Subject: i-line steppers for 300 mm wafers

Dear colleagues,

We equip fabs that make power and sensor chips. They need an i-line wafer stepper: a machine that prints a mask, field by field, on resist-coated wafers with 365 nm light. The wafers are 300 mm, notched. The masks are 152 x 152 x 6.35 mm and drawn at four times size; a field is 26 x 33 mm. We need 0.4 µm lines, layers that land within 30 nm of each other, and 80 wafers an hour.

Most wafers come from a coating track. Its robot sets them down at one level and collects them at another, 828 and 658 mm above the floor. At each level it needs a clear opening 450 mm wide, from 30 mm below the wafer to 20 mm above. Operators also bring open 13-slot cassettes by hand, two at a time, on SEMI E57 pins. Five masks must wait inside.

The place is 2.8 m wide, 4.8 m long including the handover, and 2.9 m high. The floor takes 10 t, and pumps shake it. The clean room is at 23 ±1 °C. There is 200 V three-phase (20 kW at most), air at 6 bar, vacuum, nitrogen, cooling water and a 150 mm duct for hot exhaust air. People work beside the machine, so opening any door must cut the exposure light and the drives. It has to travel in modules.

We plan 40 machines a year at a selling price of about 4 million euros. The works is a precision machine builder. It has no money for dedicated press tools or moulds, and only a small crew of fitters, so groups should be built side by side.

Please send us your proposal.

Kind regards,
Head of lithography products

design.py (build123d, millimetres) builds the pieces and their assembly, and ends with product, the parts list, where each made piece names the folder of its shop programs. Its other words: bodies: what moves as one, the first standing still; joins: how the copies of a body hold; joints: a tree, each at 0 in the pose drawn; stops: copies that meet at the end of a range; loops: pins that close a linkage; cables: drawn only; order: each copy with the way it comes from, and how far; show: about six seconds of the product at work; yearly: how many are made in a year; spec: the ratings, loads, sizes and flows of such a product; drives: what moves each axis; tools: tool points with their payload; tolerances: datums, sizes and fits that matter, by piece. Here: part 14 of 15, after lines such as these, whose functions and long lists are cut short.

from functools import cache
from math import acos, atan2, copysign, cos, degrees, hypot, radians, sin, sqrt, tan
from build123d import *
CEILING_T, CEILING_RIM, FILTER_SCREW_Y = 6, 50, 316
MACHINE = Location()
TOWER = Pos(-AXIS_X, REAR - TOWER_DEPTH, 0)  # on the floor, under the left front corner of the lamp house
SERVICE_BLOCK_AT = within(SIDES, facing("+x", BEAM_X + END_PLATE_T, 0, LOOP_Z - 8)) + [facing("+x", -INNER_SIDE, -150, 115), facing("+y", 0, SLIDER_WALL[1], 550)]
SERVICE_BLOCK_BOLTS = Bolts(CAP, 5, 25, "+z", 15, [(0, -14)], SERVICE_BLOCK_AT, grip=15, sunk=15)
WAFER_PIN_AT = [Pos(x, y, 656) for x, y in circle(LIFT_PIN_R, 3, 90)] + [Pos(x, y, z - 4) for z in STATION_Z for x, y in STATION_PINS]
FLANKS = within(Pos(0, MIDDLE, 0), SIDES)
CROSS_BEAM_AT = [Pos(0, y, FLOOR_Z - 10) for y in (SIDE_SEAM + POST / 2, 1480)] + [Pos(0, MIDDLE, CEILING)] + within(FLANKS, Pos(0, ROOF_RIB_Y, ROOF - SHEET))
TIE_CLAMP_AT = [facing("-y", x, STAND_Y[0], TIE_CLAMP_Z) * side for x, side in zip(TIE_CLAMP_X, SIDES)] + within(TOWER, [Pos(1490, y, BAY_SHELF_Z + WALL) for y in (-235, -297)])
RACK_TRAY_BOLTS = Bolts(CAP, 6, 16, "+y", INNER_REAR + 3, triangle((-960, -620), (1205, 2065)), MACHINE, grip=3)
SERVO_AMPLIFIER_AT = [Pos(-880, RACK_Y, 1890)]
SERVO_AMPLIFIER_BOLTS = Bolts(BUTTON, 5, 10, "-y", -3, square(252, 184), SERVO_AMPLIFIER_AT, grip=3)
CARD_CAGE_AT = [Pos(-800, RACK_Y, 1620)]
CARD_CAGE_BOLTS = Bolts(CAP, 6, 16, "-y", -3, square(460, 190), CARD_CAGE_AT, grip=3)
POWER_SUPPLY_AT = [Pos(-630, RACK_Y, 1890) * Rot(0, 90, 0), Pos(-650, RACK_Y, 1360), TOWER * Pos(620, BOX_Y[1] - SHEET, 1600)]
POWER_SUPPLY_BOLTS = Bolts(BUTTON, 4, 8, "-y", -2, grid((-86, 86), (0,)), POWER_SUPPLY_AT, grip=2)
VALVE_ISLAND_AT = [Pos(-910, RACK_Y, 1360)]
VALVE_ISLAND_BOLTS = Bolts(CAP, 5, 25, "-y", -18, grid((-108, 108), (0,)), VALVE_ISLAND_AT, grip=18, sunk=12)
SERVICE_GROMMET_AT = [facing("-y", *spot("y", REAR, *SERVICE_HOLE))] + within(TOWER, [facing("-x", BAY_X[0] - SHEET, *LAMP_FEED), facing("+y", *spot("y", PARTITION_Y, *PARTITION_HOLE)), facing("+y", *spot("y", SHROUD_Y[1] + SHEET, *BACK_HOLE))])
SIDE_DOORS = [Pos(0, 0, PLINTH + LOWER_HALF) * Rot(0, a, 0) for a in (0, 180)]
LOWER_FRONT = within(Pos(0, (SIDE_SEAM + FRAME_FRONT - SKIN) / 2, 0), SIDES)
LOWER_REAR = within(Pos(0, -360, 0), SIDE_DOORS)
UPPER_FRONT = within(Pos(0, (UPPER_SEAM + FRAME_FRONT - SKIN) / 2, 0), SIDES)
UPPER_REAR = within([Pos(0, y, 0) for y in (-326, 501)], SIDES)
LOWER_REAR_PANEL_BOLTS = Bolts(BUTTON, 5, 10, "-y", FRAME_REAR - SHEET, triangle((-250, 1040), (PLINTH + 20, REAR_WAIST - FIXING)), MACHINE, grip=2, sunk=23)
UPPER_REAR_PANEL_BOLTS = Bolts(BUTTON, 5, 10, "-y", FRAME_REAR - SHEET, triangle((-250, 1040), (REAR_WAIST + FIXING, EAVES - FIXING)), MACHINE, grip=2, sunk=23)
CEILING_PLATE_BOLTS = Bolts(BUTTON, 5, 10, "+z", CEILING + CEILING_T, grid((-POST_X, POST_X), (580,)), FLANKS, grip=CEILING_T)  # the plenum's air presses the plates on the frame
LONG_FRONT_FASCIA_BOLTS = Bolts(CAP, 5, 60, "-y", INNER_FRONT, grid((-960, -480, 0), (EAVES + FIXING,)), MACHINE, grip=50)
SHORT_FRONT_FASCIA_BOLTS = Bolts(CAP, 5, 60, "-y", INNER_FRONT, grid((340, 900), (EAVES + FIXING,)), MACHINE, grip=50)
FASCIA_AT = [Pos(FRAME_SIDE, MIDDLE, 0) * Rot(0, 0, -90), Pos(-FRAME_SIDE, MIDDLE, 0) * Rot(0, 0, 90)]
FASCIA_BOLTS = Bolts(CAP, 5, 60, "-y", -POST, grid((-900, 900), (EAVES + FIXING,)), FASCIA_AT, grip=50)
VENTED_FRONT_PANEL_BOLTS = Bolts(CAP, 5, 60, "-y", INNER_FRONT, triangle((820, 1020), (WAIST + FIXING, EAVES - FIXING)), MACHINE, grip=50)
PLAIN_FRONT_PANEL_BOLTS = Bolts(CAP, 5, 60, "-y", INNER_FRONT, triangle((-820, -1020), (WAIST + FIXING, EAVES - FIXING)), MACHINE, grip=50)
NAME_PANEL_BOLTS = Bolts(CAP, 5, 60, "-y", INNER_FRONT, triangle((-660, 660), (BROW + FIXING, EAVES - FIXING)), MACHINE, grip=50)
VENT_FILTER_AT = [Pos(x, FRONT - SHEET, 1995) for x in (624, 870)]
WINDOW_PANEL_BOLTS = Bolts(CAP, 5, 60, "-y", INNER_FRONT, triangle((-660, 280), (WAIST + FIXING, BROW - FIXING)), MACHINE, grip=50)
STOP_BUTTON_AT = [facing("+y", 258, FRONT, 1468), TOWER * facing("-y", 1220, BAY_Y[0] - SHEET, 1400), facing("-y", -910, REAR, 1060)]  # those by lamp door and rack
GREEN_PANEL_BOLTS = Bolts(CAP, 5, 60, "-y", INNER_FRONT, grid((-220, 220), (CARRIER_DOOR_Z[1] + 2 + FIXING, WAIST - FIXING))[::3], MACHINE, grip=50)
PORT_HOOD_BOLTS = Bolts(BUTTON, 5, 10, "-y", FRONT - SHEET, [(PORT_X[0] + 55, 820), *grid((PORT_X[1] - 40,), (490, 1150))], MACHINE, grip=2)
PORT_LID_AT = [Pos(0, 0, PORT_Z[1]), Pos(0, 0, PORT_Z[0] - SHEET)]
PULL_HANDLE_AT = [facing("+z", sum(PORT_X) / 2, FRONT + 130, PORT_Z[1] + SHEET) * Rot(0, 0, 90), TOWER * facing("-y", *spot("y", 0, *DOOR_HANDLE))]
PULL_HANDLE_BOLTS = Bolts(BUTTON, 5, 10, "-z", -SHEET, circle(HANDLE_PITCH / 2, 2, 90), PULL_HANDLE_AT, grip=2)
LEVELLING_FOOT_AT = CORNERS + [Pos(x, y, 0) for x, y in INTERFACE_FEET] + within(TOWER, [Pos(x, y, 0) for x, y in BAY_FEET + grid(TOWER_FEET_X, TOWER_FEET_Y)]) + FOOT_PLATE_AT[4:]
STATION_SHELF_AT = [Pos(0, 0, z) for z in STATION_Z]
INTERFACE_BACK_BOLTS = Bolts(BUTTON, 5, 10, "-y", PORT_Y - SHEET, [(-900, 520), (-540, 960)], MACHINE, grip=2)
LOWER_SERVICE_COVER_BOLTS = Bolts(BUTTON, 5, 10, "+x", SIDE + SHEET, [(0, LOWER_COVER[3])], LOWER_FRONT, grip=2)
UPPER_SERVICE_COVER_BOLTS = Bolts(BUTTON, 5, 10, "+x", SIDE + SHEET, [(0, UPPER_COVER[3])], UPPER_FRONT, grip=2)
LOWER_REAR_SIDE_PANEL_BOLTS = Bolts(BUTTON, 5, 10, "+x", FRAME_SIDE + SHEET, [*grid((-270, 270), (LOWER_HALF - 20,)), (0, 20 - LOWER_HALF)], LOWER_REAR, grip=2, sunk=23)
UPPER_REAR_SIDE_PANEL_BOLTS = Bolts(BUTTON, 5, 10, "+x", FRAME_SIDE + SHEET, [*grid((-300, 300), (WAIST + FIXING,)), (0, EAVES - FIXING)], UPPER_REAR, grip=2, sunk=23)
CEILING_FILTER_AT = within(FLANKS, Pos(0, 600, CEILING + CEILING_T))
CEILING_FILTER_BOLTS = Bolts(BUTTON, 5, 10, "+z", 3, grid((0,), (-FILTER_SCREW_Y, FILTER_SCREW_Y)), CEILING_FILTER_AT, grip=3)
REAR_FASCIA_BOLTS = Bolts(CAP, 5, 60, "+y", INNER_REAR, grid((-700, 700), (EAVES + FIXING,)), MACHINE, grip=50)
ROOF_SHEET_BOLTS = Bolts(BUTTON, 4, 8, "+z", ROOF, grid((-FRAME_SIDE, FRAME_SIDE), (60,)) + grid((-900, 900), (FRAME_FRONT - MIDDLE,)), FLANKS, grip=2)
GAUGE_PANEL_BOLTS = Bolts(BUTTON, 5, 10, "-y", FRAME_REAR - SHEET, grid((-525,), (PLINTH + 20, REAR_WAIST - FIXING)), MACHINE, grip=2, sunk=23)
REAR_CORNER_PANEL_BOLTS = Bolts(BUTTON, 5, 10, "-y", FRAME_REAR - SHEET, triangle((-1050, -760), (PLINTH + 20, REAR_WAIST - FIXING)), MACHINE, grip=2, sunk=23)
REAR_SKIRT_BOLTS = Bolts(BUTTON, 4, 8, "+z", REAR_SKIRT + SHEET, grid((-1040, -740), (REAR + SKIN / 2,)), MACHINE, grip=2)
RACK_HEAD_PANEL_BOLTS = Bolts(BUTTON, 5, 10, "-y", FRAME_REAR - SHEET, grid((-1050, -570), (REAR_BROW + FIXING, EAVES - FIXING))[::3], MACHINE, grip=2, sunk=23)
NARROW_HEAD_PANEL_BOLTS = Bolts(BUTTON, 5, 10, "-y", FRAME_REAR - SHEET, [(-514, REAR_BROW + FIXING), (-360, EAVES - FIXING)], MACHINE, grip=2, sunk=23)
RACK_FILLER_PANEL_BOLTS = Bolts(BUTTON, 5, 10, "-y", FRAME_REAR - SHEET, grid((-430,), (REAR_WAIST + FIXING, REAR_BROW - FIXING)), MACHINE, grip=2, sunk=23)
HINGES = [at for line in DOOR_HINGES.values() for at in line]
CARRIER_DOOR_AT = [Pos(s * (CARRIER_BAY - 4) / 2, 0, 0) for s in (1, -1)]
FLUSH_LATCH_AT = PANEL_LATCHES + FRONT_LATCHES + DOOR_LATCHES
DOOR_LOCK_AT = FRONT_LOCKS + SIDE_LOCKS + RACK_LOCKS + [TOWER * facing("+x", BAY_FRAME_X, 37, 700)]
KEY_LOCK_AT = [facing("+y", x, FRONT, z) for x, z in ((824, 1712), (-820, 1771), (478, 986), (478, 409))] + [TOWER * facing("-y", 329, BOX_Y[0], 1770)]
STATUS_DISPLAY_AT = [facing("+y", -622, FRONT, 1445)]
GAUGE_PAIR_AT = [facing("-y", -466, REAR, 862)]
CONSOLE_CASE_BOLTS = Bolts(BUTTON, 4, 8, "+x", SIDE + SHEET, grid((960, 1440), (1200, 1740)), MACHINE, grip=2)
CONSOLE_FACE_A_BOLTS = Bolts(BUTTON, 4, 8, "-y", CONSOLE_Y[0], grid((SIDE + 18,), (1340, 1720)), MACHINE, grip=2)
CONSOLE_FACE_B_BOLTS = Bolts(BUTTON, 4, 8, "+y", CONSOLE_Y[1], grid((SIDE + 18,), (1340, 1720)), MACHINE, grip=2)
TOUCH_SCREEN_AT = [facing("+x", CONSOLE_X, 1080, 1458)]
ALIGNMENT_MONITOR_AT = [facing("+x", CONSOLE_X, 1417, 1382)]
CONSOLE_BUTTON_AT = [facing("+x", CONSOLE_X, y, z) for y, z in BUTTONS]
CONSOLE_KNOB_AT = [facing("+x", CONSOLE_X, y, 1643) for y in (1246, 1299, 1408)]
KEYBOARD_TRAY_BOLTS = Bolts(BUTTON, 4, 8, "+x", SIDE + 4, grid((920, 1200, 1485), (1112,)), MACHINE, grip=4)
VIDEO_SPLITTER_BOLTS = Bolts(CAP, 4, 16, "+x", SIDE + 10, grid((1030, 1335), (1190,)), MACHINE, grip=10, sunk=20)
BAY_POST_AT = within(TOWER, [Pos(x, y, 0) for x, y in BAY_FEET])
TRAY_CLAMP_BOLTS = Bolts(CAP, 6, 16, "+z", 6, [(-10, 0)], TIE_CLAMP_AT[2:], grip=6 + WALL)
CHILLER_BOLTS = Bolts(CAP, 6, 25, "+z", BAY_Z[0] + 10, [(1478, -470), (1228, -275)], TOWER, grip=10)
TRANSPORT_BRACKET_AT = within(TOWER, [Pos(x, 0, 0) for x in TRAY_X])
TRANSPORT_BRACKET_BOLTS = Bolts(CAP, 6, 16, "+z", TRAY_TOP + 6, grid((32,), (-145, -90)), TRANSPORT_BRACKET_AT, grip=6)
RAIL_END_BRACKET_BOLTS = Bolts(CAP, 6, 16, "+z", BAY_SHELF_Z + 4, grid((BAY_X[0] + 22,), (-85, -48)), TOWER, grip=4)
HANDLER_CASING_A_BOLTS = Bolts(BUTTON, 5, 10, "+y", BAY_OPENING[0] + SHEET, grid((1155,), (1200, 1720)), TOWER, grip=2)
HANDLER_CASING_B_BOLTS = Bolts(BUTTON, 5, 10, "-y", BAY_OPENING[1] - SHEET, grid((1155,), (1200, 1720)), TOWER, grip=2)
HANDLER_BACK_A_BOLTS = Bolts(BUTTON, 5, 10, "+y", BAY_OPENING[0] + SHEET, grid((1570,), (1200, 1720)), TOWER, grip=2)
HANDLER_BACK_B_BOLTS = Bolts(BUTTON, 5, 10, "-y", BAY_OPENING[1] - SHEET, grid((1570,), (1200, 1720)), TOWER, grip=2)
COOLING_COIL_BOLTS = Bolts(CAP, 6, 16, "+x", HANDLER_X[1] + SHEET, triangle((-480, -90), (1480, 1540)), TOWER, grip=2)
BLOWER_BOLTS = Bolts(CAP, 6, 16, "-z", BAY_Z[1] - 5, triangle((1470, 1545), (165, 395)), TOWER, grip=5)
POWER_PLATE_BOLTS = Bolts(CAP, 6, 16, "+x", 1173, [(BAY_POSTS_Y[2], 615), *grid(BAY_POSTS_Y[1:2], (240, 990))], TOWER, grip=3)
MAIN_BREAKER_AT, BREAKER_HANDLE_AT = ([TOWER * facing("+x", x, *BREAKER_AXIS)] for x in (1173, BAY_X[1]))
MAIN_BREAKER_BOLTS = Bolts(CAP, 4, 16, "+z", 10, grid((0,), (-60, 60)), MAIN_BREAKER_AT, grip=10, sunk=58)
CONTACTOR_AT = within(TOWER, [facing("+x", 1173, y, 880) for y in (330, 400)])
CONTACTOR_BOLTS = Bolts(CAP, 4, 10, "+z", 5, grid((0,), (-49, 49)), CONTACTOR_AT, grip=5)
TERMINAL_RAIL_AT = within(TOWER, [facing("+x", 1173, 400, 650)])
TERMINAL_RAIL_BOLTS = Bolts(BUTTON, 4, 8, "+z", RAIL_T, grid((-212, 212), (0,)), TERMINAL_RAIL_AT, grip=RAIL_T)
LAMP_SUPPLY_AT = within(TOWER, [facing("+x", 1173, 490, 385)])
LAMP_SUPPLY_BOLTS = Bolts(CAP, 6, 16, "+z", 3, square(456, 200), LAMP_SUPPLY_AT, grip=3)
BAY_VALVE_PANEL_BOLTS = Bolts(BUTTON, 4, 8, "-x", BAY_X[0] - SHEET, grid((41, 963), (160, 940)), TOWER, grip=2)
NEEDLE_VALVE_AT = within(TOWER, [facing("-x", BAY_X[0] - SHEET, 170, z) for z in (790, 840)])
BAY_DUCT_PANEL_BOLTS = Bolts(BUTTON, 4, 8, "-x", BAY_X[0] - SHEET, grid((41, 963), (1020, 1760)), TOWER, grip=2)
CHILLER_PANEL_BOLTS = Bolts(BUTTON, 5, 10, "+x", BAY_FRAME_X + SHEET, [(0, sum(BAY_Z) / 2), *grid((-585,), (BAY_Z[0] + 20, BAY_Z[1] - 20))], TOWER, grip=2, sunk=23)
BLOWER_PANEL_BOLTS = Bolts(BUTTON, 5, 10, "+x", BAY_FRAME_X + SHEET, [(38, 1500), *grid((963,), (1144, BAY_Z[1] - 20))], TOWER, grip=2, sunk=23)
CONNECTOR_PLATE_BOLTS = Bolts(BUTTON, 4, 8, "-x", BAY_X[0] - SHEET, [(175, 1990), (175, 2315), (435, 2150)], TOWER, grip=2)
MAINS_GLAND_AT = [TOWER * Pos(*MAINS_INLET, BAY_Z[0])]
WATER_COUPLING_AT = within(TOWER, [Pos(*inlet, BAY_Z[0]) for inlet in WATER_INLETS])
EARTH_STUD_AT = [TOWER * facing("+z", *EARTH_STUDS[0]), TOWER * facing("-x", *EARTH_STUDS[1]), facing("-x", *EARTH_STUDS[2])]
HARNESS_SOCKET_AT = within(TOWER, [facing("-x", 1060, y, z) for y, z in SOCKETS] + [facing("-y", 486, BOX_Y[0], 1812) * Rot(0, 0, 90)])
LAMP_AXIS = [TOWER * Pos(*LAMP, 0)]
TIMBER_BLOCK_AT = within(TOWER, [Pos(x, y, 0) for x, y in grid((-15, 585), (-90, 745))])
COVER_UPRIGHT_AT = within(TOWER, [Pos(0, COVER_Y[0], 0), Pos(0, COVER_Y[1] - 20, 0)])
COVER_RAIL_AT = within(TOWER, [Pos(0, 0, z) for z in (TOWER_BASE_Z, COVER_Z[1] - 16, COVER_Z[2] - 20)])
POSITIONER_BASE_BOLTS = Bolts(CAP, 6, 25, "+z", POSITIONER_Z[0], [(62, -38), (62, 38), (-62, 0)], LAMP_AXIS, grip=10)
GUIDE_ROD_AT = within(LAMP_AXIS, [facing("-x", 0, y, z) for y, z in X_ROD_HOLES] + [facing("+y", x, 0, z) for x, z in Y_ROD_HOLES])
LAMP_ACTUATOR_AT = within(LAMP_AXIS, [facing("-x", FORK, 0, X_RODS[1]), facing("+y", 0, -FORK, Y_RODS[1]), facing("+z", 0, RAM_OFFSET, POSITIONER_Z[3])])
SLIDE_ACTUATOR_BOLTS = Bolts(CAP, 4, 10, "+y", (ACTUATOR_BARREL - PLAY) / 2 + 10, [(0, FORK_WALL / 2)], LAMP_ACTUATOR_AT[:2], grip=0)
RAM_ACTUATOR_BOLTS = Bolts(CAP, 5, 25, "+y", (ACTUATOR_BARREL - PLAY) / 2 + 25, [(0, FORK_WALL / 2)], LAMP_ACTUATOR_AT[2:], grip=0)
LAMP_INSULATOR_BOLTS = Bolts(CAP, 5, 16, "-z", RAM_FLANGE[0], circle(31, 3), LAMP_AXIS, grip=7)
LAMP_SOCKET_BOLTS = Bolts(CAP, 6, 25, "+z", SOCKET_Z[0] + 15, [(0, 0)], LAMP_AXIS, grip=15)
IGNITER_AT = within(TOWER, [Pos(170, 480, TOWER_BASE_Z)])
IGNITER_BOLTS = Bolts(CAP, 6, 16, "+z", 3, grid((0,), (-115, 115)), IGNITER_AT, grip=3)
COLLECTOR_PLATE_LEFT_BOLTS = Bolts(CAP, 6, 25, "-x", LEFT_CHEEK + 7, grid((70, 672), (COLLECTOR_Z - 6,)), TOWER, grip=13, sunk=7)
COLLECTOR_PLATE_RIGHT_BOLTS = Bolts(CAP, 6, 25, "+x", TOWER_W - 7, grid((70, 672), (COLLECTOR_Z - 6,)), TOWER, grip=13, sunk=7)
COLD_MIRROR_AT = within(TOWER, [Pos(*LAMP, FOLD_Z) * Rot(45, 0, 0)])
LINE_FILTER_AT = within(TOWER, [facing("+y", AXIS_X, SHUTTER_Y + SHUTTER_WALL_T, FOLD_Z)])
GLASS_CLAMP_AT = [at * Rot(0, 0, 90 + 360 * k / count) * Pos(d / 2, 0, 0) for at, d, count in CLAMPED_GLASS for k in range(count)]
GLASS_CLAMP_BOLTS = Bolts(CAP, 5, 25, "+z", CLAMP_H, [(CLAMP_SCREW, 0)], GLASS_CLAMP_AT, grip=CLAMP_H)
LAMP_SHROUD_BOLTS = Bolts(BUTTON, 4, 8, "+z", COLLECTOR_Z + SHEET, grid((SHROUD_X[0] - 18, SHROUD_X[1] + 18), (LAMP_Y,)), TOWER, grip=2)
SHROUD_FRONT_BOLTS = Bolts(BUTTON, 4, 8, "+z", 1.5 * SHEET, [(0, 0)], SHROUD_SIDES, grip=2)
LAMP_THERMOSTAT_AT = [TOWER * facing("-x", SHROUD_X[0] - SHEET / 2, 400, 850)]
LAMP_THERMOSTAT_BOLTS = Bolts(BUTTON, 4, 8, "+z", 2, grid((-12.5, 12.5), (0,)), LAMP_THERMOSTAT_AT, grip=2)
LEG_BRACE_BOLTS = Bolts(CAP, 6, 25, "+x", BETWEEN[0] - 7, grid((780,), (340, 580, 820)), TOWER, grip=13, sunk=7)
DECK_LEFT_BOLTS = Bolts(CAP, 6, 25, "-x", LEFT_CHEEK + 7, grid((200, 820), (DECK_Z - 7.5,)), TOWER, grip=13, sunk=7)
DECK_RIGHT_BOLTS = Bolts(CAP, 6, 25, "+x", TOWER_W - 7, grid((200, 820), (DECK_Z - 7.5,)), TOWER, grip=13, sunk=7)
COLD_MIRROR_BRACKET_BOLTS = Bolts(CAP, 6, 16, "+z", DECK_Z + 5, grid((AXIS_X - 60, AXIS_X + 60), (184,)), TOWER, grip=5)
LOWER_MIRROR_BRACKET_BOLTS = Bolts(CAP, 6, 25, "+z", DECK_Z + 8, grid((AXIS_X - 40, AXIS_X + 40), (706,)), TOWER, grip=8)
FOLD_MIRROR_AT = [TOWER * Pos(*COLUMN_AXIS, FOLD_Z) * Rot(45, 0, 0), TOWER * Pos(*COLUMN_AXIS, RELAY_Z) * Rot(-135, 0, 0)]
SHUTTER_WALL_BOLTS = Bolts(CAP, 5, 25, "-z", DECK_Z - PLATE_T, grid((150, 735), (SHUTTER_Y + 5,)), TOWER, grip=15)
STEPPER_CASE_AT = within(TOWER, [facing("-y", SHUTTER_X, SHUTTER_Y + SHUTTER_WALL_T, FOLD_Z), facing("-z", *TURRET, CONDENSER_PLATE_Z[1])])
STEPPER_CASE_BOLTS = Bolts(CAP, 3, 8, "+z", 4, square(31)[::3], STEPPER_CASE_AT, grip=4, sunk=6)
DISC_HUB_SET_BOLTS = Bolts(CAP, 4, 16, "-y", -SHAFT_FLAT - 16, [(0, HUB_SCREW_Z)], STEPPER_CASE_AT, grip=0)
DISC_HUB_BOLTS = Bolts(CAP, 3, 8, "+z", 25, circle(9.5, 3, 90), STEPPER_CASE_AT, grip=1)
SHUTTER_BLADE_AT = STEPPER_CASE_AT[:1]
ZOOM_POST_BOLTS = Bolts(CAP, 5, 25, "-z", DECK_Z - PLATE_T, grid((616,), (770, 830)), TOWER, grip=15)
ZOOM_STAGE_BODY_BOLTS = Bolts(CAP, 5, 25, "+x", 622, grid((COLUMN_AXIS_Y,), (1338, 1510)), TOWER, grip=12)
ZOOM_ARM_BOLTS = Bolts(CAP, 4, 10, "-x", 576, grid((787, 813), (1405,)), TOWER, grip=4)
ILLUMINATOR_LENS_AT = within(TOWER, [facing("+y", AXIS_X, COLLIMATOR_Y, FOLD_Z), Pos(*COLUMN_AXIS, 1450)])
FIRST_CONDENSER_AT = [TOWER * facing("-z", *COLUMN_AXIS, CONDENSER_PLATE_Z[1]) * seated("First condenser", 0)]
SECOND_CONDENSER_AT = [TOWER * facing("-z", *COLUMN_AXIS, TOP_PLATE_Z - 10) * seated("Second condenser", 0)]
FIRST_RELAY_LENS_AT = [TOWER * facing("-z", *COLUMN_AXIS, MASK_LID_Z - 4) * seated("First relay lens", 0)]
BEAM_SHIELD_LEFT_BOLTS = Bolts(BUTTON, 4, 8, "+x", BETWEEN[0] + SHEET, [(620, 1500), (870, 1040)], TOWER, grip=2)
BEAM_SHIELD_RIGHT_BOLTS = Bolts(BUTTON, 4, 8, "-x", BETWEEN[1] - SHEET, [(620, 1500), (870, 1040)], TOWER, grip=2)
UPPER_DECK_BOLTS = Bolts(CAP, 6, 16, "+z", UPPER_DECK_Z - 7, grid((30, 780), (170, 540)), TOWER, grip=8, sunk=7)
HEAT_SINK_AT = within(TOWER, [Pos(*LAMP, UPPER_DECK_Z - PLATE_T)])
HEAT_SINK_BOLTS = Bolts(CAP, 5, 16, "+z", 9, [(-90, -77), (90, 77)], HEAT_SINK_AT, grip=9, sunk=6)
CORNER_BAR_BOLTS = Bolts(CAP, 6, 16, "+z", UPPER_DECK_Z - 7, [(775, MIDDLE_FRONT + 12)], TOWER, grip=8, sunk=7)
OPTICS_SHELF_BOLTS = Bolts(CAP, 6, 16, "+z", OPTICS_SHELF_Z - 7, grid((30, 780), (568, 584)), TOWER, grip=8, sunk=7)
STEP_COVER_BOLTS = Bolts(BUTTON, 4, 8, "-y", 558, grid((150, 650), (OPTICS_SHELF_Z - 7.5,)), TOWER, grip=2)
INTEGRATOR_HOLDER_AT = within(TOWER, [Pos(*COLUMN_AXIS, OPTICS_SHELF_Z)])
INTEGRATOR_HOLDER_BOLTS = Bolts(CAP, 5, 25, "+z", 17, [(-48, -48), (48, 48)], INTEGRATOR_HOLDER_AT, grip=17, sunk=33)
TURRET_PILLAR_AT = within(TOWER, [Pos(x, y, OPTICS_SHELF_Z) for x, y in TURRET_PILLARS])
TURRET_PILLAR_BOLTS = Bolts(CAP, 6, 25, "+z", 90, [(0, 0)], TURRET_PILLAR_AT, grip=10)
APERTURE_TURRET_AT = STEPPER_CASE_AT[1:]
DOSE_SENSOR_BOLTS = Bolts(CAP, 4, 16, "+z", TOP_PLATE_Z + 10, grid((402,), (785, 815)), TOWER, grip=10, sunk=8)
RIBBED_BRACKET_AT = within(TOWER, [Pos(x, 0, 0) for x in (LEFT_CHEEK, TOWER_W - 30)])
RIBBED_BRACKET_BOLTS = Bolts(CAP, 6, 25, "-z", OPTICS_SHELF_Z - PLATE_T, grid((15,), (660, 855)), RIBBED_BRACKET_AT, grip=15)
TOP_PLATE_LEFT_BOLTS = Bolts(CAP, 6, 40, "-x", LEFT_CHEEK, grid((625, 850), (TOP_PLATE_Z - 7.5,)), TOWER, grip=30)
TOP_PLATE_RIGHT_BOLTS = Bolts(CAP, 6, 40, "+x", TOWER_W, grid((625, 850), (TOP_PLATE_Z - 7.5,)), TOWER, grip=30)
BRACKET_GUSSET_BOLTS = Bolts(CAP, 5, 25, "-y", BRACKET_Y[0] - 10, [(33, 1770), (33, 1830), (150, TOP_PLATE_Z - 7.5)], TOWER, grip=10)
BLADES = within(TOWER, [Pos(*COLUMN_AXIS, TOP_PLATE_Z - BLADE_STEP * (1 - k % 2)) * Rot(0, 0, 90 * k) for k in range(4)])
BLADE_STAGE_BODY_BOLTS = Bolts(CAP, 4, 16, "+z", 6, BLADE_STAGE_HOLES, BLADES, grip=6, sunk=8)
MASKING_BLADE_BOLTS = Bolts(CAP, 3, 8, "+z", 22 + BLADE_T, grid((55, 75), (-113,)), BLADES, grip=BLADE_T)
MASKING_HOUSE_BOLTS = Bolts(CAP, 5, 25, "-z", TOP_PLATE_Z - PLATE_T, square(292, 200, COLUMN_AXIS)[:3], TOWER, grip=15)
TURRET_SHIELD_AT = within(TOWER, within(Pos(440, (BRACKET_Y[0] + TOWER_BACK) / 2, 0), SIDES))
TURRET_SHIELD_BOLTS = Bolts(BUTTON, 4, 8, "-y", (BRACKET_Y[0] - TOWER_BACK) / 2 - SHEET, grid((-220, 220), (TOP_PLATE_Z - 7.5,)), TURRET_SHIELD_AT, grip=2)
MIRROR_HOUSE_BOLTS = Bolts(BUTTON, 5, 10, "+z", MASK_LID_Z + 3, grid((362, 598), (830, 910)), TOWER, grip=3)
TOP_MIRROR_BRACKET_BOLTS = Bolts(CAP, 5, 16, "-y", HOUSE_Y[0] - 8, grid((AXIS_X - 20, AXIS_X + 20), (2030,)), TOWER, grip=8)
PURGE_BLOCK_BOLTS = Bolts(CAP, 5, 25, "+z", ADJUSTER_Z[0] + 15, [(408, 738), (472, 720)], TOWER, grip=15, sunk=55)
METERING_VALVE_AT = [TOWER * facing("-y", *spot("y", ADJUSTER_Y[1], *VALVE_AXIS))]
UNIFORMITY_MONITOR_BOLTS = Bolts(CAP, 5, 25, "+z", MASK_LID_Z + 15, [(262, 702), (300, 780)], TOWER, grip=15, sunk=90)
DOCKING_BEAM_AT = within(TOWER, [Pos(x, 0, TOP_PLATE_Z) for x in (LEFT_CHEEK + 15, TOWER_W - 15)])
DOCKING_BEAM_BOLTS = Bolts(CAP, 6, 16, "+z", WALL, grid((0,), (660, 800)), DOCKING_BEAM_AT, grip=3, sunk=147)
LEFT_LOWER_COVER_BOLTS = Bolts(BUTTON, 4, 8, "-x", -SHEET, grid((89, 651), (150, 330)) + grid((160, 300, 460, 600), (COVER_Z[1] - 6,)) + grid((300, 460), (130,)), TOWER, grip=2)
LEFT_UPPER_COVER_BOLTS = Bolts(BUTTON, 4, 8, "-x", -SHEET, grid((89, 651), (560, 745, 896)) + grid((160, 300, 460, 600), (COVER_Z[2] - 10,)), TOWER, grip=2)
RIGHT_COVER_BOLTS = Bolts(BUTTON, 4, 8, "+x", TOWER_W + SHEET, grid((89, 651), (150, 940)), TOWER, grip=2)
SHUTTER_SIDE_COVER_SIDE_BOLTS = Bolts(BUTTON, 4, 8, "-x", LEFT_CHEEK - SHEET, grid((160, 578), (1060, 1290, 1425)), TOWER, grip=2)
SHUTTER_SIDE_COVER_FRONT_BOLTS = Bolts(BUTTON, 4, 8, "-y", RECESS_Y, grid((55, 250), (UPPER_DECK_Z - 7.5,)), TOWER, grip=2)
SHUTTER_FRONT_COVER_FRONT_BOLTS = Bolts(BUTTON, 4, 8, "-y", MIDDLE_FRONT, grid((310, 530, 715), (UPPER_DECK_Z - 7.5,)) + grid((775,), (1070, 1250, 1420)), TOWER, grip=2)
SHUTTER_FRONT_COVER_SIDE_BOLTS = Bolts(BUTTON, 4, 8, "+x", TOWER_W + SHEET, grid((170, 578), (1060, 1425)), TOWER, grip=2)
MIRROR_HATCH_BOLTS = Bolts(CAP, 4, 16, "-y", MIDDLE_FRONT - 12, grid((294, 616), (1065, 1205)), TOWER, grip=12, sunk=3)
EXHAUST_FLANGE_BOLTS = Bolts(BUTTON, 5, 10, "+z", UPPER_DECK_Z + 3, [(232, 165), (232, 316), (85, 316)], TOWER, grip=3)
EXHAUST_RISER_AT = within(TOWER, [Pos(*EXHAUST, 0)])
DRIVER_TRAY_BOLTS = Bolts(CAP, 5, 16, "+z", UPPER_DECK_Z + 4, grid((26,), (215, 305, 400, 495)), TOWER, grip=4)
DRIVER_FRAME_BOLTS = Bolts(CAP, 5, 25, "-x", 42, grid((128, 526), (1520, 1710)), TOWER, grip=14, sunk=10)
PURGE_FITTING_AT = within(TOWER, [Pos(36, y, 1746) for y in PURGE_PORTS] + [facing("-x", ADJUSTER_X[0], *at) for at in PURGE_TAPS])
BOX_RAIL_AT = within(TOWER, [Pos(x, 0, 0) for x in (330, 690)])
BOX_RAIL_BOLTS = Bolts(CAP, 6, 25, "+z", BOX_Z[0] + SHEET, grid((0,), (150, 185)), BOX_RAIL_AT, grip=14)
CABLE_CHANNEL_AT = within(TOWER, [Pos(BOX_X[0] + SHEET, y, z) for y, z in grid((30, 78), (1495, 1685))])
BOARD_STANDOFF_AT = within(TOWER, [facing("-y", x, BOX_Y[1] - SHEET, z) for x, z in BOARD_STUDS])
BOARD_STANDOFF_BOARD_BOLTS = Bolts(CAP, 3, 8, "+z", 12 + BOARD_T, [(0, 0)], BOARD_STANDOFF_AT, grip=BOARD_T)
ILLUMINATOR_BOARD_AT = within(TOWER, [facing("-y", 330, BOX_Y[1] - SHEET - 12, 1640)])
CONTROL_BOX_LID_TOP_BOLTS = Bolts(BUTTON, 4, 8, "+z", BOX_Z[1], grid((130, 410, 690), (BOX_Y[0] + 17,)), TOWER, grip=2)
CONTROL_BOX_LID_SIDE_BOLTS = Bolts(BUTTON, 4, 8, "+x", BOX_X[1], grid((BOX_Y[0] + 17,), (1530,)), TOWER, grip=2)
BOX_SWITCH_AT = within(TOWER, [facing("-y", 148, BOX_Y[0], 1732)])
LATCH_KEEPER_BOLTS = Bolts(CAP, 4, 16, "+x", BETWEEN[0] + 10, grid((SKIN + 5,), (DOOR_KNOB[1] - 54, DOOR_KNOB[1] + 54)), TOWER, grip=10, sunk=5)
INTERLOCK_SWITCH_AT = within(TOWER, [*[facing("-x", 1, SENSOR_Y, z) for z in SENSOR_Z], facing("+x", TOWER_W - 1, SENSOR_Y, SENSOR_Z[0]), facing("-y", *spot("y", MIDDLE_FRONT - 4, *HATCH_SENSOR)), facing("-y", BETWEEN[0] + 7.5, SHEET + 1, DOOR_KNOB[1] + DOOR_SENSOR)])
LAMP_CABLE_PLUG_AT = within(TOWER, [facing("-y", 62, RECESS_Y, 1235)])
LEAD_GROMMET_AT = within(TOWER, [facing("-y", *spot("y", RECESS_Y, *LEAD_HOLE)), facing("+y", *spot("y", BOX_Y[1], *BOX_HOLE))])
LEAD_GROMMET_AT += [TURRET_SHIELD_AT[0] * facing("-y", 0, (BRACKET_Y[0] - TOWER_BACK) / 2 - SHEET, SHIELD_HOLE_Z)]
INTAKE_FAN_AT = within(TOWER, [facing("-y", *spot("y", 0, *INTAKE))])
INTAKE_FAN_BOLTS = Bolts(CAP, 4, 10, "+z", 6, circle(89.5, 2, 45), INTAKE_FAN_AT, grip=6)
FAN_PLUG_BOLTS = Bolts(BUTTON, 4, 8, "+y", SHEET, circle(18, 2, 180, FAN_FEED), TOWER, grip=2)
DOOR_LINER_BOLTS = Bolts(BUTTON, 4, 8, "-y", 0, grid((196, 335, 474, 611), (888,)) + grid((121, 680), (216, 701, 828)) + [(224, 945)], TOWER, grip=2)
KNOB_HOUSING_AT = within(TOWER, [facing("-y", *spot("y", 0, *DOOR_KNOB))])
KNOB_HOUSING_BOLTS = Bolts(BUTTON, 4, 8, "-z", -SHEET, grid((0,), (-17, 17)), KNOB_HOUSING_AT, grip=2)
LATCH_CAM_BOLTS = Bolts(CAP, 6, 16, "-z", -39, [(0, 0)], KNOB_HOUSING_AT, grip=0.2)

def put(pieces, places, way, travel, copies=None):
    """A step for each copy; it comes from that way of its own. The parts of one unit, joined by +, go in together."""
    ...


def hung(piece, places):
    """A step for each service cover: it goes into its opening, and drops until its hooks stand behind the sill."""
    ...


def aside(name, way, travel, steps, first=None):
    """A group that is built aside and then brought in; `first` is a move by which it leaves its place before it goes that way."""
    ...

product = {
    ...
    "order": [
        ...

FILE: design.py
        *aside("control rack", "+y", 100, [
            *put("Rack tray", MACHINE, "+z", 150),
            *put("Servo amplifier", SERVO_AMPLIFIER_AT, "-y", 400),
            *SERVO_AMPLIFIER_BOLTS.steps(),
            *put("Card cage", CARD_CAGE_AT, "-y", 400),
            *CARD_CAGE_BOLTS.steps(),
            *put("Power supply", POWER_SUPPLY_AT, "-y", 400, [1, 2]),
            *POWER_SUPPLY_BOLTS.steps([1, 2]),
            *put("Valve island", VALVE_ISLAND_AT, "-y", 400),
            *VALVE_ISLAND_BOLTS.steps(),
        ]),
        *RACK_TRAY_BOLTS.steps(),
        *put("Earth stud", EARTH_STUD_AT, "+z", 12, [3]),
        *put("Service block", SERVICE_BLOCK_AT, "+z", 50, [3]),
        *SERVICE_BLOCK_BOLTS.steps([3]),
        # Chamber skin, in-line port and doors
        *put("Long front fascia", MACHINE, "+y", 150),
        *LONG_FRONT_FASCIA_BOLTS.steps(singly=True, then=(0, 0, -100)),
        *put("Short front fascia", MACHINE, "+y", 150),
        *SHORT_FRONT_FASCIA_BOLTS.steps(singly=True, then=(0, 0, -100)),
        *put("Fascia", FASCIA_AT, "+y", 150),
        *FASCIA_BOLTS.steps(singly=True, then=(0, 0, -100)),
        *put("Vented front panel", MACHINE, "+y", 150),
        *VENTED_FRONT_PANEL_BOLTS.steps(singly=True),
        *put("Plain front panel", MACHINE, "+y", 150),
        *PLAIN_FRONT_PANEL_BOLTS.steps(singly=True),
        *put("Name panel", MACHINE, "+y", 150),
        *NAME_PANEL_BOLTS.steps(singly=True),
        *put("Vent filter", VENT_FILTER_AT, "-y", 30),
        *aside("window band", "+y", 100, [
            *put("Window panel", MACHINE, "+y", 150),
            *put("Band pane", MACHINE, "-y", 150),
            *put("Stop button", STOP_BUTTON_AT, "+z", 150, [1]),
            *put("Stop button nut", STOP_BUTTON_AT, "-z", 150, [1]),
        ]),
        *WINDOW_PANEL_BOLTS.steps(singly=True, then=(40, -20, 100)),
        *put("Green panel", MACHINE, "+y", 150),
        *GREEN_PANEL_BOLTS.steps(),
        *aside("in-line port", "+y", 300, [
            *put("Port hood", MACHINE, "+y", 150),
            *put("Port lid", PORT_LID_AT, "+y", 150),
            *put("Pull handle", PULL_HANDLE_AT, "+z", 150, [1]),
            *PULL_HANDLE_BOLTS.steps([1]),
            *aside("interface cabinet", "+y", 300, [
                *put("Interface floor", MACHINE, "+z", 150),
                *put("Levelling foot", LEVELLING_FOOT_AT, "-z", 150, [5, 6, 7, 8]),
                *put("Interface shell", MACHINE, "+y", 400),
                *put("Station shelf", STATION_SHELF_AT, "-y", 400),
                *put("Wafer pin", WAFER_PIN_AT, "+z", 20, range(4, 10)),
                *put("Interface back", MACHINE, "-y", 150),
                *put("Interface top", MACHINE, "+z", 150),
            ]),
            *INTERFACE_BACK_BOLTS.steps(),
        ]),
        *PORT_HOOD_BOLTS.steps(singly=True, then=(0, -80, 0)),
        *put("Lower rear side panel", LOWER_REAR, "+x", 150),
        *LOWER_REAR_SIDE_PANEL_BOLTS.steps(),
        *put("Upper rear side panel", UPPER_REAR, "+x", 150),
        *UPPER_REAR_SIDE_PANEL_BOLTS.steps(),
        *hung("Lower service cover", LOWER_FRONT),
        *LOWER_SERVICE_COVER_BOLTS.steps(),
        *hung("Upper service cover", UPPER_FRONT),
        *UPPER_SERVICE_COVER_BOLTS.steps(),
        *put("Ceiling plate", FLANKS, "-y", 2400, [1]),
        *put("Ceiling plate", FLANKS, "+y", 1200, [2]),
        *CEILING_PLATE_BOLTS.steps(then=(0, 0, CEILING_RIM)),
        *put("Ceiling filter", CEILING_FILTER_AT, "+z", 150),
        *CEILING_FILTER_BOLTS.steps(),
        *put("Rear fascia", MACHINE, "-y", 150),
        *REAR_FASCIA_BOLTS.steps(singly=True, then=(0, 0, -100)),
        *[step for k in (1, 2) for step in aside(f"roof {k}", "+z", 150, put("Roof sheet", FLANKS, "+z", 20, [k]) + put("Cross beam", CROSS_BEAM_AT, "-z", 60, [3 + k]))],
        *ROOF_SHEET_BOLTS.steps(),
        *put("Upper rear panel", MACHINE, "-y", 150),
        *UPPER_REAR_PANEL_BOLTS.steps(),
        *put("Light seal", MACHINE, "-y", 50),
        *put("Lower rear panel", MACHINE, "-y", 150),
        *LOWER_REAR_PANEL_BOLTS.steps(),
        *put("Gauge panel", MACHINE, "-y", 150),
        *GAUGE_PANEL_BOLTS.steps(),
        *aside("rear corner", "-y", 150, [
            *put("Rear corner panel", MACHINE, "-y", 20),
            *put("Rear skirt", MACHINE, "-z", 20),
            *REAR_SKIRT_BOLTS.steps(),
            *put("Stop button", STOP_BUTTON_AT, "+z", 60, [3]),
            *put("Stop button nut", STOP_BUTTON_AT, "-z", 50, [3]),
        ]),
        *REAR_CORNER_PANEL_BOLTS.steps(),
        *put("Service grommet", SERVICE_GROMMET_AT, "+z", 30, [1]),
        *put("Rack head panel", MACHINE, "-y", 150),
        *RACK_HEAD_PANEL_BOLTS.steps(),
        *put("Narrow head panel", MACHINE, "-y", 150),
        *NARROW_HEAD_PANEL_BOLTS.steps(),
        *put("Rack filler panel", MACHINE, "-y", 150),
        *RACK_FILLER_PANEL_BOLTS.steps(),
        *put("Door lock", DOOR_LOCK_AT, "+z", 15, range(1, 9)),
        *put("Feeder door", MACHINE, "+y", 150),
        *put("Carrier door", CARRIER_DOOR_AT, "+y", 150),
        *aside("glazed door", "+y", 100, [
            *put("Reticle door", MACHINE, "+y", 150),
            *put("Reticle door pane", MACHINE, "-y", 150),
        ]),
        *put("Side door", SIDE_DOORS, "+x", 150),
        *put("Outer rack door", MACHINE, "-y", 150),
        *put("Inner rack door", MACHINE, "-y", 150),
        *put("Hinge pin leaf + Hinge door leaf", HINGES, "+y", 60, range(1, 17)),
        *put("Flush latch", FLUSH_LATCH_AT, "+z", 40),
        *put("Key lock", KEY_LOCK_AT, "+z", 40, range(1, 5)),
        *put("Status display", STATUS_DISPLAY_AT, "+z", 150),
        *put("Gauge pair", GAUGE_PAIR_AT, "+z", 150),
        # Console
        *put("Console case", MACHINE, "+x", 150),
        *CONSOLE_CASE_BOLTS.steps(),
        *put("Console face", MACHINE, "+x", 150),
        *CONSOLE_FACE_A_BOLTS.steps(),
        *CONSOLE_FACE_B_BOLTS.steps(),
        *put("Touch screen", TOUCH_SCREEN_AT, "+z", 150),
        *put("Alignment monitor", ALIGNMENT_MONITOR_AT, "+z", 150),
        *put("Console button", CONSOLE_BUTTON_AT, "+z", 40),
        *put("Console knob", CONSOLE_KNOB_AT, "+z", 40),
        *put("Keyboard tray", MACHINE, "+x", 150),
        *KEYBOARD_TRAY_BOLTS.steps(),
        *put("Keyboard", MACHINE, "+x", 150),
        *put("Video splitter", MACHINE, "+x", 150),
        *VIDEO_SPLITTER_BOLTS.steps(),
        # Service bay
        *aside("service bay", "-y", 600, [
            *put("Bay floor", TOWER, "+z", 150),
            *put("Mains gland", MAINS_GLAND_AT, "+z", 20),
            *put("Earth stud", EARTH_STUD_AT, "+z", 12, [1]),
            *put("Bay post", BAY_POST_AT, "+z", 150),
            *put("Bay sill", TOWER, "+z", 1400),
            *put("Bay partition", TOWER, "+y", 60),
            *put("Bay header", TOWER, "-x", 150),
            *put("Bay roof", TOWER, "+z", 150),
            *put("Bay belt", TOWER, "-x", 150),
            *put("Bay cornice", TOWER, "-x", 150),
            *put("Bay end panel", TOWER, "-y", 150),
            *put("Levelling foot", LEVELLING_FOOT_AT, "-z", 150, range(9, 15)),
            *put("Stop button", STOP_BUTTON_AT, "+z", 60, [2]),
            *put("Stop button nut", STOP_BUTTON_AT, "-z", 50, [2]),
            *put("Chiller", TOWER, "+x", 600),
            *CHILLER_BOLTS.steps(singly=True),
            *put("Water coupling", WATER_COUPLING_AT, "+z", 35),
            *put("Rail end bracket", TOWER, "-x", 150),
            *RAIL_END_BRACKET_BOLTS.steps(),
            *put("Bay tray", TOWER, "+z", 150),
            *put("Tie clamp", TIE_CLAMP_AT, "+z", 150, [3, 4]),
            *TRAY_CLAMP_BOLTS.steps(singly=True, then=(0, 0, 160)),
            *put("Transport bracket", TRANSPORT_BRACKET_AT, "+z", 150),
            *TRANSPORT_BRACKET_BOLTS.steps(singly=True, then=(0, 0, 160)),
            *aside("air handler", "+x", 600, [
                *put("Handler casing", TOWER, "+z", 150),
                *put("Drip tray", TOWER, "-z", 150),
            ]),
            *HANDLER_CASING_A_BOLTS.steps(),
            *HANDLER_CASING_B_BOLTS.steps(),
            *aside("coil drawer", "+x", 500, [
                *put("Handler back", TOWER, "+x", 150),
                *put("Cooling coil", TOWER, "-x", 150),
                *COOLING_COIL_BOLTS.steps(),
            ]),
            *HANDLER_BACK_A_BOLTS.steps(),
            *HANDLER_BACK_B_BOLTS.steps(),
            *put("Return duct", TOWER, "+y", 1100),
            {"put": ["Blower-1"], "path": [[0, 80, 0], [500, 0, 0]]},
            *BLOWER_BOLTS.steps(),
            *put("Power plate", TOWER, "+x", 200),
            *POWER_PLATE_BOLTS.steps(),
            *put("Main breaker", MAIN_BREAKER_AT, "+x", 500),
            *MAIN_BREAKER_BOLTS.steps(),
            *put("Contactor", CONTACTOR_AT, "+z", 500),
            *CONTACTOR_BOLTS.steps(),
            *put("Terminal rail", TERMINAL_RAIL_AT, "+z", 500),
            *TERMINAL_RAIL_BOLTS.steps(),
            *put("Lamp supply", LAMP_SUPPLY_AT, "+z", 500),
            *LAMP_SUPPLY_BOLTS.steps(),
            *put("Bay valve panel", TOWER, "-x", 150),
            *BAY_VALVE_PANEL_BOLTS.steps(),
            *put("Service grommet", SERVICE_GROMMET_AT, "+z", 30, [2, 3]),
            *put("Needle valve", NEEDLE_VALVE_AT, "+z", 60),
            *put("Bay duct panel", TOWER, "-x", 150),
            *BAY_DUCT_PANEL_BOLTS.steps(),
            *put("Chiller panel", TOWER, "+x", 150),
            *CHILLER_PANEL_BOLTS.steps(),
            *put("Blower panel", TOWER, "+x", 150),
            *BLOWER_PANEL_BOLTS.steps(),
            *put("Door lock", DOOR_LOCK_AT, "+z", 15, [9]),
            *put("Riser back", TOWER, "+z", 150),
            *put("Supply riser", TOWER, "+z", 750),
            *put("Connector plate", TOWER, "-x", 150),
            *CONNECTOR_PLATE_BOLTS.steps(),
            *put("Harness socket", HARNESS_SOCKET_AT[:-1], "+z", 40),
        ]),
        *put("Breaker row", TERMINAL_RAIL_AT, "+z", 500),
        *put("Safety relay", TERMINAL_RAIL_AT, "+z", 500),
        *put("Terminal strip", TERMINAL_RAIL_AT, "+z", 500),
        *put("Power door", TOWER, "+x", 150),
        *put("Hinge pin leaf + Hinge door leaf", HINGES, "+y", 150, [17, 18]),
        *put("Breaker handle", BREAKER_HANDLE_AT, "+z", 40),
        # Illuminator tower
        *aside("tower", "-y", 1500, [
            *put("Tower base", TOWER, "+z", 150),
            *put("Left side frame", TOWER, "+z", 150),
            *put("Right side frame", TOWER, "+z", 150),
            *put("Lamp house back", TOWER, "+y", 300),
            *put("Earth stud", EARTH_STUD_AT, "+z", 12, [2]),
            *put("Cover upright", COVER_UPRIGHT_AT, "-x", 150),
            *put("Cover rail", COVER_RAIL_AT, "-x", 150),
            *put("Levelling foot", LEVELLING_FOOT_AT, "-z", 150, range(15, 19)),
            *put("Timber block", TIMBER_BLOCK_AT, "-z", 100),
            *put("Interlock switch", INTERLOCK_SWITCH_AT, "-z", 45, [1, 3]),

            *aside("lamp positioner", "+z", 200, [
                *put("Positioner base", LAMP_AXIS, "+z", 150),
                *put("Positioner x slide", LAMP_AXIS, "+z", 60),
                *put("Guide rod", GUIDE_ROD_AT, "+z", 110, [1, 2]),
                *put("Lamp actuator case + Lamp actuator rod", LAMP_ACTUATOR_AT, "-z", 40, [1]),
                *aside("lamp slide", "+z", 80, [
                    *put("Positioner y slide", LAMP_AXIS, "+z", 60),
                    *aside("lamp holder", "+z", 60, [
                        *put("Positioner ram", LAMP_AXIS, "+z", 20),
                        *put("Lamp insulator", LAMP_AXIS, "+z", 20),
                        *LAMP_INSULATOR_BOLTS.steps(),
                    ]),
                    *put("Lamp actuator case + Lamp actuator rod", LAMP_ACTUATOR_AT, "-z", 60, [3]),
                    *RAM_ACTUATOR_BOLTS.steps(),
                ]),
                *put("Guide rod", GUIDE_ROD_AT, "+z", 110, [3, 4]),
                *put("Lamp actuator case + Lamp actuator rod", LAMP_ACTUATOR_AT, "-z", 40, [2]),
                *SLIDE_ACTUATOR_BOLTS.steps(),
            ]),
            *POSITIONER_BASE_BOLTS.steps(),
            *put("Lamp socket", LAMP_AXIS, "+z", 150),
            *LAMP_SOCKET_BOLTS.steps(then=(0, 0, 30)),
            *put("Igniter", IGNITER_AT, "+z", 150),
            *IGNITER_BOLTS.steps(),
            *put("Collector plate", TOWER, "+z", 1100),
            *COLLECTOR_PLATE_LEFT_BOLTS.steps(),
            *COLLECTOR_PLATE_RIGHT_BOLTS.steps(),
            *put("Collector", LAMP_AXIS, "+z", 150),
            *put("Glass clamp", GLASS_CLAMP_AT, "+z", 30, [1, 2, 3]),
            *GLASS_CLAMP_BOLTS.steps([1, 2, 3]),
            *put("Mercury lamp", LAMP_AXIS, "+z", 300),
            *put("Anode terminal", LAMP_AXIS, "+z", 30),
            *put("Interlock switch", INTERLOCK_SWITCH_AT, "-z", 45, [2]),
            *put("Lamp shroud", TOWER, "+z", 1000),
            *LAMP_SHROUD_BOLTS.steps(),
            *put("Shroud front", TOWER, "-y", 150),
            *SHROUD_FRONT_BOLTS.steps(),
            *put("Lamp thermostat", LAMP_THERMOSTAT_AT, "+z", 150),
            *LAMP_THERMOSTAT_BOLTS.steps(),
            *put("Service grommet", SERVICE_GROMMET_AT, "+z", 30, [4]),
            *put("Leg brace", TOWER, "-x", 150),
            *LEG_BRACE_BOLTS.steps(),
            *put("Deck", TOWER, "-y", 1000),
            *DECK_LEFT_BOLTS.steps(),
            *DECK_RIGHT_BOLTS.steps(),
            *put("Cold mirror bracket", TOWER, "+z", 150),
            *COLD_MIRROR_BRACKET_BOLTS.steps(),
            *put("Cold mirror", COLD_MIRROR_AT, "+z", 30),
            *put("Glass clamp", GLASS_CLAMP_AT, "+z", 30, [4, 5, 6]),
            *GLASS_CLAMP_BOLTS.steps([4, 5, 6]),
            *aside("lower mirror", "+z", 150, [*put("Lower mirror bracket", TOWER, "+z", 20), *put("Fold mirror", FOLD_MIRROR_AT, "+z", 30, [1])]),
            *put("Collimator holder", TOWER, "+z", 150),
            *LOWER_MIRROR_BRACKET_BOLTS.steps(),
            *put("Illuminator lens", ILLUMINATOR_LENS_AT, "+z", 20, [1]),
            *aside("shutter unit", "+z", 500, [
                *put("Shutter wall", TOWER, "+z", 150),
                *put("Line filter", LINE_FILTER_AT, "+z", 30),
                *put("Glass clamp", GLASS_CLAMP_AT, "+z", 30, [7, 8]),
                *GLASS_CLAMP_BOLTS.steps([7, 8]),
                *put("Stepper case + Stepper shaft", STEPPER_CASE_AT, "-z", 150, [1]),
                *STEPPER_CASE_BOLTS.steps([1]),
                *put("Disc hub", STEPPER_CASE_AT, "+z", 30, [1]),
                *DISC_HUB_SET_BOLTS.steps([1]),
                *put("Shutter blade", SHUTTER_BLADE_AT, "+z", 30),
                *DISC_HUB_BOLTS.steps([1]),
            ]),
            *SHUTTER_WALL_BOLTS.steps(),
            *aside("zoom unit", "+z", 600, [
                *put("Zoom post", TOWER, "+z", 150),
                *put("Zoom stage body + Zoom stage carriage", TOWER, "-x", 150),
                *ZOOM_STAGE_BODY_BOLTS.steps(),
                *put("Zoom arm", TOWER, "-x", 150),
                *ZOOM_ARM_BOLTS.steps(),
                *put("Illuminator lens", ILLUMINATOR_LENS_AT, "+z", 30, [2]),
            ]),
            *ZOOM_POST_BOLTS.steps(),
            *put("Beam shield", TOWER, "+y", 400),
            *BEAM_SHIELD_LEFT_BOLTS.steps(),
            *BEAM_SHIELD_RIGHT_BOLTS.steps(),
            *aside("upper deck", "+z", 200, [
                *put("Upper deck", TOWER, "+z", 150),
                *put("Heat sink", HEAT_SINK_AT, "-z", 150),
                *HEAT_SINK_BOLTS.steps(),
                *put("Corner bar", TOWER, "-z", 150),
                *CORNER_BAR_BOLTS.steps(),
            ]),
            *UPPER_DECK_BOLTS.steps(),
            *aside("optics column", "+z", 400, [
                *put("Optics shelf", TOWER, "+z", 150),
                *put("Step cover", TOWER, "+z", 150),
                *STEP_COVER_BOLTS.steps(),
                *put("Integrator holder", INTEGRATOR_HOLDER_AT, "+z", 150),
                *INTEGRATOR_HOLDER_BOLTS.steps(),
                *put("Fly eye", INTEGRATOR_HOLDER_AT, "+z", 150),
                *put("Turret pillar", TURRET_PILLAR_AT, "+z", 150),
                *aside("turret unit", "+z", 200, [
                    *put("Condenser plate", TOWER, "+z", 150),
                    *put("Stepper case + Stepper shaft", STEPPER_CASE_AT, "-z", 150, [2]),
                    *STEPPER_CASE_BOLTS.steps([2]),
                    *put("Disc hub", STEPPER_CASE_AT, "+z", 30, [2]),
                    *DISC_HUB_SET_BOLTS.steps([2]),
                    *put("Aperture turret", APERTURE_TURRET_AT, "+z", 30),
                    *DISC_HUB_BOLTS.steps([2]),
                    *put("First condenser", FIRST_CONDENSER_AT, "-z", 30),
                ]),
                *TURRET_PILLAR_BOLTS.steps(),
                *put("Ribbed bracket", RIBBED_BRACKET_AT, "+z", 150),
                *RIBBED_BRACKET_BOLTS.steps(),
            ]),
            *OPTICS_SHELF_BOLTS.steps(),
            *put("Top plate", TOWER, "+z", 150),
            *TOP_PLATE_LEFT_BOLTS.steps(),
            *TOP_PLATE_RIGHT_BOLTS.steps(),
            *put("Second condenser", SECOND_CONDENSER_AT, "-z", 60),
            *put("Dose sensor", TOWER, "+z", 150),
            *DOSE_SENSOR_BOLTS.steps(),
            *put("Bracket gusset", TOWER, "-y", 30),
            *BRACKET_GUSSET_BOLTS.steps(),
            *put("Blade stage body + Blade stage carriage", BLADES, "+z", 150),
            *BLADE_STAGE_BODY_BOLTS.steps(),
            *put("Masking blade", BLADES, "+z", 150, [1, 3]),
            *put("Masking blade", BLADES, "+z", 150, [2, 4]),
            *MASKING_BLADE_BOLTS.steps(),
            *put("Masking house", TOWER, "+z", 150),
            *MASKING_HOUSE_BOLTS.steps(),
            *put("Turret shield", TURRET_SHIELD_AT, "-y", 200),
            *TURRET_SHIELD_BOLTS.steps(),
            *put("First relay lens", FIRST_RELAY_LENS_AT, "-z", 80),
            *aside("mirror house", "+z", 300, [
                *put("Mirror house", TOWER, "+z", 150),
                *put("Mirror house side", TOWER, "+x", 50),
                *put("Mirror house gable", TOWER, "-y", 150),
                *put("Mirror house outlet", TOWER, "+y", 150),
                *aside("top mirror", "-z", 300, [*put("Top mirror bracket", TOWER, "+z", 20), *put("Fold mirror", FOLD_MIRROR_AT, "+z", 30, [2])]),
                *TOP_MIRROR_BRACKET_BOLTS.steps(),
                *put("Purge block", TOWER, "+z", 150),
                *PURGE_BLOCK_BOLTS.steps(),
                *put("Metering valve", METERING_VALVE_AT, "+z", 30),
                *put("Purge fitting", PURGE_FITTING_AT, "+z", 30, [4, 5]),
            ]),
            *MIRROR_HOUSE_BOLTS.steps(),
            *put("Uniformity monitor", TOWER, "+z", 150),
            *UNIFORMITY_MONITOR_BOLTS.steps(),
            *put("Docking beam", DOCKING_BEAM_AT, "+z", 150),
            *DOCKING_BEAM_BOLTS.steps(),
            *put("Left lower cover", TOWER, "-x", 150),
            *LEFT_LOWER_COVER_BOLTS.steps(),
            *put("Left upper cover", TOWER, "-x", 150),
            *LEFT_UPPER_COVER_BOLTS.steps(),
            *put("Right cover", TOWER, "+x", 150),
            *RIGHT_COVER_BOLTS.steps(),
            *put("Shutter side cover", TOWER, "-y", 500),
            *SHUTTER_SIDE_COVER_SIDE_BOLTS.steps(),
            *SHUTTER_SIDE_COVER_FRONT_BOLTS.steps(),
            *aside("shutter front", "-y", 600, [*put("Shutter front cover", TOWER, "-y", 20), *put("Interlock switch", INTERLOCK_SWITCH_AT, "-z", 45, [4])]),
            *SHUTTER_FRONT_COVER_FRONT_BOLTS.steps(),
            *SHUTTER_FRONT_COVER_SIDE_BOLTS.steps(),
            *put("Mirror hatch", TOWER, "-y", 150),
            *MIRROR_HATCH_BOLTS.steps(),
            *put("Exhaust flange", TOWER, "+z", 150),
            *EXHAUST_FLANGE_BOLTS.steps(),
            *put("Exhaust riser", EXHAUST_RISER_AT, "+z", 150),
            *put("Exhaust lid", EXHAUST_RISER_AT, "+z", 150),
            *put("Exhaust collar", EXHAUST_RISER_AT, "+z", 150),
            *put("Exhaust cap", EXHAUST_RISER_AT, "+z", 150),
            *put("Driver tray", TOWER, "-x", 150),
            *DRIVER_TRAY_BOLTS.steps(),
            *put("Driver frame", TOWER, "-x", 150),
            *DRIVER_FRAME_BOLTS.steps(),
            *put("Purge fitting", PURGE_FITTING_AT, "+z", 30, [1, 2, 3]),
            *aside("control box", "+z", 500, [
                *put("Control box shell", TOWER, "+z", 150),
                *put("Cable channel", CABLE_CHANNEL_AT, "-x", 150),
                *put("Box rail", BOX_RAIL_AT, "-z", 30),
                *put("Lead grommet", LEAD_GROMMET_AT, "+z", 30, [2]),
                *put("Board standoff", BOARD_STANDOFF_AT, "+z", 30),
                *put("Illuminator board", ILLUMINATOR_BOARD_AT, "+z", 150),
                *BOARD_STANDOFF_BOARD_BOLTS.steps(),
                *put("Power supply", POWER_SUPPLY_AT, "-y", 150, [3]),
                *POWER_SUPPLY_BOLTS.steps([3]),
            ]),
            *BOX_RAIL_BOLTS.steps(),
            *put("Control box lid", TOWER, "-y", 150),
            *CONTROL_BOX_LID_TOP_BOLTS.steps(),
            *CONTROL_BOX_LID_SIDE_BOLTS.steps(),
            *put("Box switch", BOX_SWITCH_AT, "+z", 60),
            *put("Harness socket", HARNESS_SOCKET_AT, "+z", 40, [len(HARNESS_SOCKET_AT)]),
            *put("Key lock", KEY_LOCK_AT, "+z", 40, [5]),
            *aside("keeper", "+x", 30, [*put("Latch keeper", TOWER, "+x", 30), *put("Interlock switch", INTERLOCK_SWITCH_AT, "-z", 45, [5])]),
            *LATCH_KEEPER_BOLTS.steps(),
            *put("Lamp cable plug", LAMP_CABLE_PLUG_AT, "+z", 60),
            *put("Lead grommet", LEAD_GROMMET_AT, "+z", 20, [1, 3]),
            *aside("lamp door", "-y", 300, [
                *put("Lamp door", TOWER, "-y", 150),
                *put("Intake fan", INTAKE_FAN_AT, "+z", 150),
                *INTAKE_FAN_BOLTS.steps(),
                *put("Fan plug", TOWER, "-y", 150),
                *FAN_PLUG_BOLTS.steps(),
                *put("Hood wrapper", TOWER, "-y", 150),
                *put("Hood front", TOWER, "-y", 150),
                *put("Hood edge guard", TOWER, "-y", 150),
                *put("Hood top guard", TOWER, "+z", 150),
                *put("Door liner", TOWER, "+y", 150),
                *DOOR_LINER_BOLTS.steps(),
                *put("Lamp door seal", TOWER, "+y", 50),
                *put("Pull handle", PULL_HANDLE_AT, "+z", 150, [2]),
                *PULL_HANDLE_BOLTS.steps([2]),
                *put("Knob housing + Knob spindle", KNOB_HOUSING_AT, "+z", 150),
                *KNOB_HOUSING_BOLTS.steps(),
                *put("Latch cam", KNOB_HOUSING_AT, "-z", 40),
                *LATCH_CAM_BOLTS.steps(),
            ], first=(15, 0, 0)),
            *put("Hinge pin leaf + Hinge door leaf", HINGES, "+y", 150, [19, 20]),
        ]),
